Laboratories that run liquid chromatographs collect waste solvent in bottles that are open or badly covered, and the vapour reaches the room.
We want a screw-on safety cap for these bottles that takes the waste tubes in and lets the displaced air out through a carbon filter.

1. **Bottle.** It fits GL45 glass necks: 44.3 to 45.0 mm over the thread, 4 mm pitch, 30 mm bore, 24 mm clear from rim to shoulder. It seals on slightly uneven rims at 2.5 N m or less, by hand.
2. **Tubes.** It takes up to three PTFE tubes at once, 1.6, 2.2 and 3.2 mm outside, any size in any opening. Openings are threaded 1/4-28 UNF and also take customers' flat plugs and ferrules, 4.8 to 5.2 mm across. Spare openings can be closed.
3. **Connections.** They are made with fingers only, with no small loose parts to lose, and sizes are told apart at a glance. They survive a firm 0.3 N m. A tube holds against a 10 N pull.
4. **Filter.** Our existing filter has a GL14 stem (13.8 mm, 2.5 mm pitch, three turns) and an O-ring that needs a flat face 17 mm across. The air path is at least 5 mm clear, so dried salts do not block it.
5. **Bottle changes.** The bottle is changed with the tubes connected and not twisted. Held by its outside, the loose cap survives 30 N on its top.
6. **Environment.** Water, methanol, ethanol and acetonitrile, as liquid and vapour; storage at -15 °C; dishwasher; autoclave at 121 °C; dry heat at 180 °C.
7. **Label.** A clear band at least 6 mm high runs all round.
8. **Packing.** The complete cap, with everything supplied, fits our 65 x 65 x 55 mm carton.
9. **Volume and cost.** 5,000 a year, at no more than EUR 25 each to make.
10. **Maker.** A small labware plastics shop, with EUR 50,000 for all new tooling and one person for assembly.

---

**What the brief turns into**

Four cases size the cap: hand closing at 2.5 N m, fingers at 0.3 N m on a fitting, a 10 N pull on a tube, and 180 °C. At 2.5 N m I estimate about 430 N of clamp on the rim, to be tested. Everything the waste touches is to be a fluoropolymer, which stands the solvents and the heat together.

**Design decisions**

1. **Two bodies, so the tubes stand still.** Closing takes about 10 mm of travel, or 2.5 turns at 4 mm pitch. A one-piece cap would twist the tubes by as much at every bottle change. So a threaded collar turns about a core that carries all the ports.

2. **A snap bead keeps them together.** A separate retaining ring would be one more part for the single assembler.
   - The core has a 41.5 mm flange below the collar's ceiling and a 36 mm bead above its 35.2 mm opening, an overlap of 0.4 mm a side.
   - The collar's 3.5 mm web lies in a 3.8 mm gap, so it turns freely.
   - The 34.5 mm journal has 0.7 mm of play on the diameter, because PTFE grows far more than the collar when hot.

3. **The rubber pushes, the PTFE seals.** Bare rubber on the rim would swell in the solvents. A solid PTFE seal would creep and lose its load. So a 1.5 mm FKM ring, 60 Shore A, sits behind a PTFE lip 0.8 mm thick.
   - The lip has a land 1 mm wide at 38 mm diameter. Its area is π x 38 x 1 = 119 mm², so 430 N gives 3.6 MPa.
   - I expect the rubber to give about 20%, or 0.3 mm, which lets the lip follow an uneven rim.

4. **Ports that lean outward by 15 degrees.** Upright ports at the same 13.5 mm radius would put the 3.3 mm passages out to 15.15 mm, over the edge of the 30 mm neck bore. Moved in to 12.5 mm, they would clear the glass by only 0.85 mm, and the 9.5 mm heads would stand 16 mm apart on centres, with under 7 mm between them for fingers.
   - Leaning, the ports enter the bottle at 8.7 mm radius, while the tops of neighbouring heads stand 20 mm apart on centres.
   - The core's top is a 15 degree cone, so each drill enters square to the surface.
   - The heads reach about 20 mm from the axis, inside the collar's 27.5 mm, so the cap packs with its fittings in place.

5. **One cone seals the port and grips the tube.** A loose ferrule would be a part to lose. Instead the fitting's nose, 28 degrees included, meets a 30 degree seat with its tip.
   - Green and purple tips are 3.6 mm across. Pressed down to the 3.3 mm passage they close by 0.15 mm a side onto the tube. The yellow tip is 4.2 mm, to leave 0.5 mm of wall round a 3.2 mm bore.
   - The seat is sunk in a flat floor 8.4 mm down, so stock flat ferrules still find a ring from 4.4 to 5.5 mm across, though the smallest can miss it when off centre.
   - All three ports are alike, and colour tells the fittings apart.
   - Two blind plugs, the same screw with a solid nose, close spare ports.

6. **An upright filter port, off centre.** The GL14 port stands 9 mm off the axis to leave room for the other three. It has a 17.2 mm spot face for the O-ring, 0.4 mm below the core's edge, and a plain 6 mm vent below, with no valve to clog. The edge's rounding reaches 0.3 mm down, and would clip a face only 0.1 mm deep by under 0.1 mm. At 17 mm across, the cutter would just graze the core's wall and leave a film of PTFE there. The thread's root leaves 1.15 mm of wall at the journal.

7. **Materials and cost.**
   - **Collar: PPS-GF40.** Polypropylene would melt in 180 °C dry heat.
   - **Core: PTFE, machined.** A moulded PFA core would need a third tool with three inclined threaded cores, and its thick solid sections would sink. At 5,000 a year machining is the better use of the tooling budget.
   - **Fittings and plugs: PFA.** It resists the same solvents and can be moulded. One tool with changeable pins and nose inserts makes all four kinds.

8. **Grip and label share the collar's wall.** Closing at 2.5 N m means 91 N at the 27.5 mm foot radius. Eight lugs ring the foot and eight recesses ring the top. Between them is a clear band 7.7 mm high. The wall is thinnest, at 1.9 mm, where a recess passes the ceiling's corner. Even if that thickness ran all round, 430 N over 264 mm² would be 1.6 MPa. Bending counts for more: the flange pushes about 2.7 mm inside the wall's middle, which adds up to 14 MPa. PPS-GF40 breaks at about 150 MPa.

**Making**

- **Collar:** injection moulded, with an unscrewing core for the thread. Recesses open upward and lugs narrow upward, so the cavity draws straight off. The gate feeds a lug, and the weld line then falls in the lug opposite.
- **Core:** turned from PTFE rod. The filter port is cut in an eccentric chucking and the tube ports on an indexing angle plate. The lip comes last, so the solid flange can be gripped until then.
- **Gasket:** cut from FKM sheet with a steel-rule die.
- **Fittings and plugs:** injection moulded. Two slides form thread and neck. The nose lies in one piece of steel, so no flash crosses the seal.
- **Bought in:** rod, sheet and resin only. The filter and tubes are the customer's.

**Assembly**

1. Wash the core and gauge its threads.
2. Work the gasket over the lip into its groove from one side.
3. Chill the core to -40 °C, warm the collar to 120 °C, and press the core in from below on a pad inside the land. At room temperature the collar would flatten the bead.
4. Check that the collar turns and stays captive.
5. Screw in the three fittings along their leaning axes.
6. Leak-test samples on a reference neck, then pack with the two plugs.

**Check against the brief**

1. **Bottle:** thread GL45, met. Tightened, the skirt reaches 18.6 mm below the rim, 5.4 mm short of the shoulder: met. Sealing at 2.5 N m: to be tested.
2. **Tubes and plugs:** three sizes, any port, spare ports closed: met. A stock ferrule of 4.8 mm lands on only 0.2 mm a side when centred, and can lie 0.35 mm off centre in the 5.5 mm bore. There it falls 0.15 mm short of the ring and can leak: missed. The port needs a floor flat in to the 3.3 mm passage, which leaves 0.4 mm. The present noses seal in the sunk seat, so that floor must come together with the ferrules of point 3.
3. **Connections:** fingers only and colour-coded: met. No loose parts: met only in part, as there are no ferrules, but unscrewed fittings and unused plugs can still be lost. Does the buyer accept that, or want them tethered?
   - **0.3 N m: missed.** PFA yields at about 14 MPa, or 8.1 MPa in shear. At the 5.3 mm thread root, ignoring the crests, yellow starts to yield at about 0.20 N m and green at 0.23. The price of having no ferrule is that the screw itself must be soft. Trials with the PFA screws should stop at 0.1 N m for yellow and 0.15 for the others. To reach 0.3, screws and plugs must be PEEK, which yields at about 95 MPa, with captive flat PFA ferrules. That adds a part to make and fit, and the core's threads and port floors must be tested at 0.3 N m.
   - **10 N pull: probably missed by green, to be tested for all.** Green holds an estimated 8 to 10 N even when tightened to 0.2 N m, and less at the 0.15 advised, because a pulled tube thins. The ferrule must be sized by pull tests at 10 N.
4. **Filter:** thread provided and air path 6 mm: met. The O-ring's face is flat over the full 17 mm, which just reaches the core's wall at one point: met. The core swivels, so the user must hold it while screwing the filter in.
5. **Bottle changes:** the collar turns without the core until the clamp builds up: met that far. Flange and land then rub at nearly the same radius, 19.4 and 19.0 mm, and at equal friction the larger radius wins. So the core may follow for the last twelfth of a turn, and the tubes with it: probably missed, to be tested. The flange needs a slip washer that rubs less than the land does on glass. Trials on a glass neck must settle its material and thickness, and the flange must drop by that thickness to keep the 0.3 mm of end play.
   - **30 N on top:** the core then hangs on its bead. I expect the bead to keep 35.9 mm after pressing, which leaves 39 mm² of overlap and 0.8 MPa when centred. But the journal's play lets the core shift by 0.35 mm, which takes all the overlap on one side, and it may tilt out there. The bead must overlap the opening by more than that play on every side, and still survive the pressing. To be tested.
6. **Environment:** PTFE, PFA and PEEK suit the solvents, and all the materials suit the heat: FKM, the lowest, serves to about 200 °C. The plastics also stand -15 °C and the dishwasher. FKM stiffens near -15 °C, and alkaline detergent reaches its open edge, so its grade must be chosen for both and leak-tested after them. The FKM relies on the lip to keep solvent off it. Little journal play is left at 180 °C, so free turning there is to be tested. Autoclave with the collar loose.
7. **Label:** 7.7 mm, met.
8. **Carton:** 55 mm across and about 46 mm high, with the plugs in the corners: met.
9. **Cost:** not costed; parts and labour must be priced against the EUR 25 before release. Two moulds in all, a shared fitting tool, a machined core and a snap joint serve it. The PEEK screws, ferrules and slip washer will add to it.
10. **Maker:** assembly is one person's work with a press, a freezer and an oven. The tooling sum is not costed: it needs quotes for both moulds and any ferrule tool, to set against the EUR 50,000.

**Open points**

The model below still lacks these:
- Needed before release: PEEK screws with ferrules, flat port floors, slip washer, wider snap bead.
- To be settled with the buyer before release: tethers.

design.py (build123d, millimetres) builds the pieces and their assembly, and ends with product, the parts list, where each made piece names the folder of its shop programs. Its other words: bodies: what moves as one, the first standing still; joins: how the copies of a body hold; joints: a tree, each at 0 in the pose drawn; holds_by: the pair that keeps a setting, or hand, or load; stops: copies that meet at the end of a range; order: each copy with the way it comes from, and how far; show: about six seconds of the product at work; comes_out: pulls right out; beside: lies by the product; yearly: how many are made in a year; spec: the ratings, loads, sizes and flows of such a product.

FILE: design.py
"""Solvent waste cap, GL45, with three capillary ports and a filter port."""
from math import cos, radians, tan

from build123d import *


DRAFT, PIN_DRAFT = 1, 0.5

# Collar; z = 0 at its foot
FOOT_D, FOOT_H, FOOT_R, FLARE_H = 55, 1, 0.4, 5
TOP_D, EDGE_H, COLLAR_H, EDGE_R = 50.2, 28, 29.5, 0.4
BAND_Z, BAND_STEP = (11.5, 19.2), 0.1  # label band
OPENING_D = 35.2  # at the top; it widens downward as a lead-in for the core's bead
GRIPS, GRIP_BLEND = 8, 0.3
RECESS_Z, RECESS_W, RECESS_SIDE, RECESS_CORNER = 19.6, 5.8, 13.5, 0.8
RECESS_FLOOR_R, RECESS_SLOPE = 24.1, 10
LUG_H, LUG_W, LUG_SIDE, LUG_SPLAY, LUG_CORNER = 10.7, 5.2, 16, 0.8, 0.5
GL45_D, GL45_CORE_D, GL45_PITCH, GL45_LENGTH = 45.3, 42.6, 4, 18  # GL45 cap thread, DIN 168-1
CEILING_Z, CEILING_R, LEAD_IN = 26, 0.6, 1

# Core; z = 0 at the face that seals on the bottle's rim
SEAL_Z = 18  # above the collar's foot
CORE_D, RIM_H, RIM_R, LEAN, CROWN_R = 35, 17.5, 0.4, 15, 10
BEAD_D, BEAD_LAND, BEAD_RAMP = 36, 0.8, 0.8
BEAD_Z = COLLAR_H - SEAL_Z
FLANGE_D, FLANGE_CHAMFER, END_PLAY = 41.5, 0.5, 0.3
JOURNAL_D = OPENING_D - 0.7
FLANGE_Z = CEILING_Z - END_PLAY - SEAL_Z
LIP_D, LIP_T = 40, 0.8  # the lip keeps solvent off the gasket
LAND_D, LAND_W, LAND_H = 38, 1, 0.5  # its narrow land seals on the rim of a GL45 neck, whose bore is 30
GASKET_D, GASKET_T, GASKET_Z = 29, 1.5, LAND_H + LIP_T  # 60 Shore A; it bulges into the groove's round root
APEX_H = RIM_H + CORE_D / 2 * tan(radians(LEAN))
CROWN_H = APEX_H + CROWN_R - CROWN_R / cos(radians(LEAN))

# Filter port
GL14_D, GL14_CORE_D, GL14_PITCH = 14.2, 12.5, 2.5
GL14_TIP, GL14_ANGLE = 0.8, 60  # a flat tip cuts the round form
GL14_START = -144  # bearing of the thread's lower end
VENT_X, SPOT_D, SPOT_Z, VENT_CHAMFER = -9, 17.2, RIM_H - 0.4, 0.3  # below the edge's rounding, and out through the wall
VENT_DEPTH, RELIEF_D, RELIEF_W, RUN_OUT, VENT_BORE = 13, 14.4, 3, 1.9, 6

# Capillary ports, all alike, so that each takes any fitting or plug
UNF_D, UNF_PITCH, UNF_DRILL = 6.35, 25.4 / 28, 5.5  # 1/4-28 UNF
PORT_R, PORT_STEP = 13.5, 80
PORT_Z = APEX_H - PORT_R * tan(radians(LEAN))
TAP_DEPTH, PORT_DEPTH, PORT_BORE = 7, 8.4, 3.3  # 1/4-28 flat-bottom port
SEAT_D, SEAT_ANGLE = 4.4, 15  # the seat for cone noses is sunk in the flat floor
SEAT_L = (SEAT_D - PORT_BORE) / 2 / tan(radians(SEAT_ANGLE))

# Fitting; z = 0 under its head
HEAD_H, HEAD_EDGE, HEAD_SLOPE, LOBE_R, LOBE_W, FLANK_R = 6.3, 0.2, 7, 4.6, 2.2, 3
PANEL_H, PANEL_W, PANEL_SIDE, PANEL_DEPTH, PANEL_CORNER = 4.7, 2.2, 12, 0.15, 0.4
MOUTH_D, NECK_D, NECK_L, NECK_R, STAND = 4.5, 5.5, 0.9, 0.2, 2.7
UNF_ROOT_D, UNF_ROOT_W = 5.3, UNF_PITCH / 4  # 1/4-28 UNF-2A, pitch diameter 5.69
OPEN_TURNS = 3  # these stand out of the port; the slides form the same thread on to its end, drawn plain
THREAD_TURNS, SHANK_D, NOSE_ANGLE = 8, 5, 14
CLAMP_L = 2.5  # the end of the bore has no draft and no play on the tube
THREAD_END = NECK_L + THREAD_TURNS * UNF_PITCH
SHANK_Z = THREAD_END + 0.4
NOSE_PRESS = 0.15  # past touching its seat; on a tube it is swaged about three quarters of a turn in all
# Bore, which is the tube's own size, and the nose's tip, which is wider than the port's passage
NOSES = {"Green": (1.6, 3.6), "Purple": (2.2, 3.6), "Yellow": (3.2, 4.2)}
PLUG_NOSE = (3, 3.6)  # cored out down to its solid nose
# The bearing of each colour's port, and where a lobe points when it is seated
FITTINGS = {"Green": (PORT_STEP, -20), "Purple": (0, 20), "Yellow": (-PORT_STEP, 126)}

CORE_TURN, COLLAR_TURN = 6, 15.5  # both swivel freely
PLUG_X, PLUG_Y = 5.5, 32  # two blind plugs for spare ports come with the cap and stand by it


def slope(angle):
    return tan(radians(angle))


def wall_r(z, steps):
    """Radius of the collar's drafted wall, below so many steps of the band."""
    return TOP_D / 2 + (EDGE_H - z) * slope(DRAFT) + steps * BAND_STEP


def wedge(width, height, side, corner):
    """A grip's outline: narrow at y = 0, where its corners are round, and widening toward y = height."""
    wide = width + 2 * abs(height) * slope(side)
    with BuildSketch(mode=Mode.PRIVATE) as outline:
        Polygon((-width / 2, 0), (width / 2, 0), (wide / 2, height), (-wide / 2, height), align=None)
        fillet(outline.vertices().filter_by_position(Axis.Y, 0, 0), corner)
    return outline.sketch


def make_collar():
    """The nut, which turns between the core's flange and snap bead."""
    low, high = BAND_Z
    with BuildPart() as lug:
        for r, top, width in ((TOP_D / 2 - 1, low, LUG_W + 2 * LUG_SPLAY), (FOOT_D / 2, LUG_H, LUG_W)):
            with BuildSketch(Plane.YZ.offset(r)):
                with Locations((0, top)):
                    add(wedge(width, -top, LUG_SIDE, LUG_CORNER))
        loft()
        Cone(FOOT_D / 2, FOOT_D / 2 - high * slope(DRAFT), high, align=(Align.CENTER, Align.CENTER, Align.MIN), mode=Mode.INTERSECT)
        fillet(lug.faces().sort_by(Axis.X)[-1].edges().filter_by_position(Axis.Z, FOOT_H, high), GRIP_BLEND)
        split(bisect_by=Plane.XY.offset(FOOT_H))
    with BuildPart() as recess:
        floor = Plane((RECESS_FLOOR_R, 0, RECESS_Z), (0, 1, 0), (1, 0, slope(RECESS_SLOPE)))
        with BuildSketch(floor):
            add(wedge(RECESS_W, COLLAR_H - RECESS_Z, RECESS_SIDE, RECESS_CORNER))
        extrude(amount=4, dir=(1, 0, 0))
        fillet(recess.faces().sort_by(Axis.X)[0].edges().filter_by_position(Axis.Z, 0, EDGE_H), GRIP_BLEND)
    with BuildPart() as collar:
        with BuildSketch(Plane.XZ) as section:
            Polygon((GL45_D / 2 + LEAD_IN, 0), (FOOT_D / 2, 0), (FOOT_D / 2 - FOOT_H * slope(DRAFT), FOOT_H),
                    (wall_r(FLARE_H, 2), FLARE_H), (wall_r(low, 2), low), (wall_r(low, 1), low),
                    (wall_r(high, 1), high), (wall_r(high, 0), high), (TOP_D / 2, EDGE_H), (BEAD_D / 2, COLLAR_H),
                    (OPENING_D / 2, COLLAR_H), (BEAD_D / 2, CEILING_Z),
                    (GL45_CORE_D / 2 - (CEILING_Z - GL45_LENGTH) * slope(DRAFT), CEILING_Z),
                    (GL45_CORE_D / 2, GL45_LENGTH + LEAD_IN), (GL45_D / 2, GL45_LENGTH), (GL45_D / 2, LEAD_IN), align=None)
            fillet(section.vertices().sort_by(Axis.X)[-1], FOOT_R)
            fillet(section.vertices().filter_by_position(Axis.Y, EDGE_H, EDGE_H), EDGE_R)
            fillet(section.vertices().filter_by_position(Axis.Y, CEILING_Z, CEILING_Z), CEILING_R)
        revolve(axis=Axis.Z)
        with PolarLocations(0, GRIPS):
            add(lug.part)
        with PolarLocations(0, GRIPS, start_angle=180 / GRIPS):
            add(recess.part, mode=Mode.SUBTRACT)
    return collar.part


def port_plane(bearing):
    """At a capillary port's mouth, z out along its axis."""
    return Plane(Rot(0, 0, bearing) * Pos(PORT_R, 0, PORT_Z) * Rot(0, LEAN, 0))


def groove_turn(root_r, crest_r, pitch, tip, angle):
    """One turn of a right-hand thread's groove, rising from z = 0 on +x."""
    open_r = crest_r + (crest_r - root_r) * 0.05
    mouth = tip + 2 * abs(open_r - root_r) * slope(angle / 2)
    with BuildPart() as turn:
        with BuildSketch(Plane.XZ):
            Polygon((root_r, -tip / 2), (open_r, -mouth / 2), (open_r, mouth / 2), (root_r, tip / 2), align=None)
        with BuildLine():
            Helix(pitch, pitch, root_r)
        sweep(is_frenet=True)
    return turn.part


def make_core():
    """The ported plug. The land of its lip seals on the bottle's rim; the gasket behind the lip keeps it pressed there."""
    floor = SPOT_Z - VENT_DEPTH
    groove = groove_turn(GL14_D / 2, GL14_CORE_D / 2, GL14_PITCH, GL14_TIP, GL14_ANGLE)
    with BuildPart() as vent:
        with BuildSketch(Plane.XZ):
            Polygon((0, 0), (VENT_BORE / 2, 0), (VENT_BORE / 2, floor), (RELIEF_D / 2, floor),
                    (RELIEF_D / 2, floor + RELIEF_W), (GL14_CORE_D / 2, floor + RELIEF_W),
                    (GL14_CORE_D / 2, SPOT_Z - VENT_CHAMFER), (GL14_CORE_D / 2 + VENT_CHAMFER, SPOT_Z),
                    (SPOT_D / 2, SPOT_Z), (SPOT_D / 2, APEX_H), (0, APEX_H), align=None)
        revolve(axis=Axis.Z)
    with BuildPart() as port:
        with BuildSketch(Plane.XZ):
            Polygon((0, 1), (UNF_D / 2, 1), (UNF_D / 2, -TAP_DEPTH), (UNF_DRILL / 2, -TAP_DEPTH),
                    (UNF_DRILL / 2, -PORT_DEPTH), (SEAT_D / 2, -PORT_DEPTH), (PORT_BORE / 2, -PORT_DEPTH - SEAT_L),
                    (PORT_BORE / 2, -APEX_H), (0, -APEX_H), align=None)
        revolve(axis=Axis.Z)
    with BuildPart() as core:
        with BuildSketch(Plane.XZ) as section:
            Polygon((0, LAND_H), (LAND_D - LIP_D / 2, LAND_H), ((LAND_D - LAND_W) / 2, 0), ((LAND_D + LAND_W) / 2, 0),
                    (LIP_D / 2, LAND_H), (LIP_D / 2, GASKET_Z + GASKET_T),
                    (FLANGE_D / 2, GASKET_Z + GASKET_T), (FLANGE_D / 2, FLANGE_Z - FLANGE_CHAMFER),
                    (FLANGE_D / 2 - FLANGE_CHAMFER, FLANGE_Z), (JOURNAL_D / 2, FLANGE_Z), (JOURNAL_D / 2, BEAD_Z),
                    (BEAD_D / 2, BEAD_Z), (BEAD_D / 2, BEAD_Z + BEAD_LAND), (CORE_D / 2, BEAD_Z + BEAD_LAND + BEAD_RAMP),
                    (CORE_D / 2, RIM_H), (0, APEX_H), (-CORE_D / 2, RIM_H), align=None)
            fillet(section.vertices().sort_by(Axis.Y)[-1], CROWN_R)
            split(bisect_by=Plane.YZ)
            fillet(section.vertices().filter_by_position(Axis.Y, RIM_H, RIM_H), RIM_R)
            with Locations((FLANGE_D / 2, GASKET_Z + GASKET_T / 2)):
                SlotCenterToCenter(FLANGE_D - GASKET_D, GASKET_T, mode=Mode.SUBTRACT)
        revolve(axis=Axis.Z)
        with Locations((VENT_X, 0)):
            add(vent.part, mode=Mode.SUBTRACT)
        for turn in range(round(VENT_DEPTH / GL14_PITCH)):
            with Locations(Pos(VENT_X, 0, floor + RUN_OUT + turn * GL14_PITCH) * Rot(0, 0, GL14_START)):
                add(groove, mode=Mode.SUBTRACT)
        with Locations(*[port_plane(bearing) for bearing, _ in FITTINGS.values()]):
            add(port.part, mode=Mode.SUBTRACT)
    return core.part


def make_gasket():
    with BuildPart() as gasket:
        with BuildSketch():
            Circle(LIP_D / 2)
            Circle(GASKET_D / 2, mode=Mode.SUBTRACT)
        extrude(amount=GASKET_T)
    return gasket.part


def head_outline(z, inset=0):
    """Three lobes with hollow flanks, drafted from the head's underside."""
    inset += z * slope(DRAFT)
    right, left = (Vector(LOBE_R - inset, side * (LOBE_W / 2 - inset * 0.7)) for side in (-1, 1))
    hollow = Vector(FLANK_R - inset, 0)
    with BuildSketch(Plane.XY.offset(z), mode=Mode.PRIVATE) as outline:
        with BuildLine():
            for angle in (0, 120, 240):
                Line(right.rotate(Axis.Z, angle), left.rotate(Axis.Z, angle))
                ThreePointArc(left.rotate(Axis.Z, angle), hollow.rotate(Axis.Z, angle + 60), right.rotate(Axis.Z, angle + 120))
        make_face()
    return outline.sketch


def tip_z(tip_d):
    """Where a nose ends: all heads stand equally high when they are seated."""
    return -STAND - PORT_DEPTH - (SEAT_D - tip_d) / 2 / slope(SEAT_ANGLE) - NOSE_PRESS


def make_fitting(bore, tip_d, blind=False):
    """A hollow screw without a ferrule. The seat meets the nose at its tip first, and closes it onto the tube."""
    tip = tip_z(tip_d)
    nose = tip + (SHANK_D - tip_d) / 2 / slope(NOSE_ANGLE)
    end = nose if blind else tip
    run = (UNF_D - NECK_D) / 2 * slope(30)
    with BuildPart() as panels:
        with BuildSketch(Plane.YZ.offset(-LOBE_R)):
            with Locations((0, HEAD_H - PANEL_H)):
                add(wedge(PANEL_W, HEAD_H, PANEL_SIDE, PANEL_CORNER))
        extrude(amount=LOBE_R)
        loft([head_outline(z, PANEL_DEPTH) for z in (0, 2 * HEAD_H)], mode=Mode.SUBTRACT)
    groove = groove_turn(UNF_ROOT_D / 2, UNF_D / 2, UNF_PITCH, UNF_ROOT_W, 60)
    with BuildPart() as stem:
        with BuildSketch(Plane.XZ):
            Polygon((0, -NECK_L), (NECK_D / 2, -NECK_L), (UNF_D / 2, -NECK_L - run), (UNF_D / 2, run - THREAD_END),
                    (SHANK_D / 2 - (nose + SHANK_Z) * slope(DRAFT), -SHANK_Z),
                    (SHANK_D / 2, nose), (tip_d / 2, tip), (0, tip), align=None)
        revolve(axis=Axis.Z)
        for turn in range(1, OPEN_TURNS + 1):
            with Locations((0, 0, run - NECK_L - turn * UNF_PITCH)):
                add(groove, mode=Mode.SUBTRACT)
    with BuildPart() as fitting:
        loft([head_outline(z) for z in (0, 2 * HEAD_H)])
        with BuildSketch(Plane.XZ):
            Polygon((0, -1), (MOUTH_D / 2 + LOBE_R, -1), (MOUTH_D / 2 + LOBE_R, HEAD_H - LOBE_R * slope(HEAD_SLOPE)),
                    (MOUTH_D / 2, HEAD_H), (0, HEAD_H), align=None)
        revolve(axis=Axis.Z, mode=Mode.INTERSECT)
        top = fitting.faces().filter_by(GeomType.CONE).sort_by(Axis.Z)[-1]
        fillet(top.edges().filter_by(GeomType.BSPLINE), HEAD_EDGE)
        with PolarLocations(0, 3):
            add(panels.part, mode=Mode.SUBTRACT)
        Cylinder(NECK_D / 2, NECK_L, align=(Align.CENTER, Align.CENTER, Align.MAX))
        fillet(fitting.faces().filter_by(Plane.XY).sort_by(Axis.Z)[1].inner_wires()[0].edges(), NECK_R)
        add(stem.part)
        with BuildSketch(Plane.XZ):
            Polygon((0, HEAD_H), (MOUTH_D / 2, HEAD_H), (bore / 2 - (end + CLAMP_L) * slope(PIN_DRAFT), 0),
                    (bore / 2, end + CLAMP_L), (bore / 2, end), (0, end), align=None)
        revolve(axis=Axis.Z, mode=Mode.SUBTRACT)
    return fitting.part


def make_blind_plug():
    return make_fitting(*PLUG_NOSE, blind=True)


CORE_PLACE = Pos(0, 0, SEAL_Z) * Rot(0, 0, CORE_TURN)


def fitting_place(colour):
    bearing, lobe = FITTINGS[colour]
    return CORE_PLACE * port_plane(bearing).location * Pos(0, 0, STAND) * Rot(0, 0, lobe)


if __name__ == "__main__":
    assembly = Compound(children=[
        Rot(0, 0, COLLAR_TURN) * make_collar(),  # Collar-1
        CORE_PLACE * make_core(),  # Core-1
        CORE_PLACE * Pos(0, 0, GASKET_Z) * make_gasket(),  # Gasket-1
        fitting_place("Green") * make_fitting(*NOSES["Green"]),  # Green fitting-1
        fitting_place("Purple") * make_fitting(*NOSES["Purple"]),  # Purple fitting-1
        fitting_place("Yellow") * make_fitting(*NOSES["Yellow"]),  # Yellow fitting-1
        *[Pos(x, PLUG_Y, HEAD_H) * Rot(180, 0, -90) * make_blind_plug() for x in (-PLUG_X, PLUG_X)],  # Blind plug
    ])


def point(place, x=0, y=0, z=0):
    return [round(v, 3) for v in (place * Pos(x, y, z)).position]


def way(place):
    return [round(v, 5) for v in Plane(place).z_dir]


COLLAR_THREAD = {"male": False, "d": GL45_D, "pitch": GL45_PITCH, "from": [0, 0, 0], "to": [0, 0, GL45_LENGTH]}
FITTING_THREAD = {"male": True, "d": UNF_D, "pitch": UNF_PITCH, "from": [0, 0, -NECK_L], "to": [0, 0, -THREAD_END]}
PORT_THREADS = [{"male": False, "d": UNF_D, "pitch": UNF_PITCH, "from": point(port_plane(bearing).location),
                 "to": point(port_plane(bearing).location, z=-TAP_DEPTH)} for bearing, _ in FITTINGS.values()]
FINISH = {"Green": "#08a030", "Purple": "#70086e", "Yellow": "#e0e414"}
OUT = 7 * 360  # a fitting leaves its thread
PLUGS = ["Blind plug-1", "Blind plug-2"]
HEAD_GRIP = {"grip": "Purple fitting-1", "at": point(fitting_place("Purple"), LOBE_R, 0, HEAD_H / 2), "hold": "Core-1",
             "by": [["Purple fitting-1", "Core-1"]]}
COLLAR_GRIP = {"grip": "Collar-1", "at": [0, -TOP_D / 2, sum(BAND_Z) / 2]}
FILTER = "carbon filter with GL14 stem"
NECK_LOAD = [["Gasket-1", "Core-1"], ["Collar-1", "Core-1"]]  # the gasket's squeeze and the flange's friction

product = {
    "name": "HPLC waste safety cap, GL45",
    "yearly": 5000,
    "pieces": {
        "Collar": {"folder": "collar", "material": "PPS-GF40", "finish": "#e0e414 plastic", "threads": [COLLAR_THREAD]},
        "Core": {"folder": "core", "material": "PTFE", "finish": "white plastic", "threads": PORT_THREADS},
        "Gasket": {"folder": "gasket", "material": "rubber FKM", "finish": "black rubber"},
        **{f"{c} fitting": {"folder": f"{c.lower()}_fitting", "material": "PFA", "finish": f"{FINISH[c]} plastic",
                            "threads": [FITTING_THREAD]} for c in FITTINGS},
        "Blind plug": {"folder": "blind_plug", "material": "PFA", "finish": "#e4e2dc plastic", "threads": [FITTING_THREAD]}},
    "beside": PLUGS,
    "bodies": {"core": ["Core-1", "Gasket-1"], "collar": ["Collar-1"], **{c.lower(): [f"{c} fitting-1"] for c in FITTINGS}},
    # The collar, at 120 C, is pressed over the bead of the core, at -40 C, so that the bead stays whole; it then turns freely
    "joins": [["Core-1", "Collar-1", "snap"]],
    "joints": [
        {"name": "swivel", "type": "hinge", "on": "core", "moves": "collar", "at": [0, 0, CEILING_Z], "axis": [0, 0, 1]},
        *[{"name": f"{c.lower()} screw", "type": "screw", "on": "core", "moves": c.lower(), "at": point(fitting_place(c)),
           "axis": way(fitting_place(c)), "pitch": UNF_PITCH, "range": [0, OUT], "comes_out": True,
           "holds_by": [f"{c} fitting-1", "Core-1"]} for c in FITTINGS]],
    "stops": [{"joint": f"{c.lower()} screw", "at": 0, "between": [f"{c} fitting-1", "Core-1"]} for c in FITTINGS],
    "order": [
        {"put": ["Core-1"]},
        {"put": ["Gasket-1"], "from": [0, 0, -1], "travel": 10},  # worked over the lip from one side
        {"put": ["Collar-1"], "from": [0, 0, 1], "travel": 45},
        *[{"put": [f"{c} fitting-1"], "from": way(fitting_place(c)), "travel": 20} for c in FITTINGS],  # screwed in
        {"put": PLUGS, "from": [0, 0, 1], "travel": 45}],
    "show": [{"move": {"swivel": -360}, "seconds": 2},
             {"move": {f"{c.lower()} screw": 1260 for c in FITTINGS}, "seconds": 2},
             {"move": {f"{c.lower()} screw": 0 for c in FITTINGS}, "seconds": 2}],
    "spec": {
        "mates": [["Collar-1", "GL45 cap"], ["Core-1", "GL14 cap"], ["Core-1", "1/4-28 port"], ["Green fitting-1", "1/4-28 fitting"]],
        "wetted": ["Core-1", *[f"{c} fitting-1" for c in FITTINGS], *PLUGS],
        "meets": ["water", "ethanol", "methanol", "acetonitrile", "autoclave"], "range_c": [-20, 200],
        # The solvent runs in capillaries, which pass through these bores and are not drawn
        "flows": [{"of": "air", "bar": 0.05, "in": point(CORE_PLACE, VENT_X, 0, LAND_H + 1),
                   "out": point(CORE_PLACE, VENT_X, 0, SPOT_Z - 1), "bore": VENT_BORE},
                  *[{"of": "solvent", "bar": 0.05, "in": point(fitting_place(c), z=HEAD_H - 1),
                     "out": point(fitting_place(c), z=-18), "bore": tube}
                    for c, (tube, _) in NOSES.items()]],
        "loads": [{"on": "Core-1", "newtons": 30, "way": [0, 0, -1], "at": [0, 0, SEAL_Z + CROWN_H]},
                  *[{"joint": f"{c.lower()} screw", "newton_metres": 0.3} for c in FITTINGS]],
        "acts": [
            {"act": "fitting nut loosen", "joint": "purple screw", "from": 0, "to": OUT, **HEAD_GRIP,
             "curve": [[0, 115], [70, 55], [140, 10], [OUT, 10]], "source": "worked"},
            {"act": "insert tube", "mate": "PTFE capillary 2.2", "from": 0, "to": 40, "grip": "PTFE capillary 2.2",
             "at": point(fitting_place("Purple"), z=HEAD_H + 45), "hold": "Core-1", "by": ["the tube rubs in the nose"],
             "curve": [[0, 0], [7, 0.2], [16, 1], [20, 2], [40, 2]], "source": "estimate"},
            {"act": "fitting nut tighten", "joint": "purple screw", "from": OUT, "to": 0, **HEAD_GRIP,
             "curve": [[OUT, 10], [270, 10], [180, 50], [90, 110], [0, 150]], "source": "worked"},
            # One hand has the core and the other the filter, and they turn against each other
            {"act": "screw filter in", "mate": FILTER, "from": 0, "to": 1080, "grip": "Core-1",
             "at": point(CORE_PLACE, 0, CORE_D / 2, RIM_H - 2), "hold": FILTER, "by": ["the filter's O-ring on the spot face"],
             "curve": [[0, 15], [1020, 25], [1050, 220], [1080, 500]], "source": "estimate, 0.5 N m"},
            {"act": "screw cap on", "mate": "GL45 neck", "from": 0, "to": 900, **COLLAR_GRIP, "hold": "GL45 neck", "by": NECK_LOAD,
             "curve": [[0, 20], [872, 40], [886, 1150], [900, 2500]], "source": "worked"},
            {"act": "swivel collar", "joint": "swivel", "from": 0, "to": 360, **COLLAR_GRIP, "hold": "Core-1",
             "by": [["Collar-1", "Core-1"]], "curve": [[0, 0.6], [360, 0.6]], "source": "worked"},
            {"act": "screw cap off", "mate": "GL45 neck", "from": 900, "to": 0, **COLLAR_GRIP, "hold": "GL45 neck", "by": NECK_LOAD,
             "curve": [[900, 1300], [886, 600], [872, 30], [0, 20]], "source": "usual, half of closing"},
            {"act": "lift", "mate": "GL45 neck", "from": 0, "to": 60, **COLLAR_GRIP, "by": ["weight"],
             "curve": [[0, 0.63], [60, 0.63]], "source": "worked"}]},
}
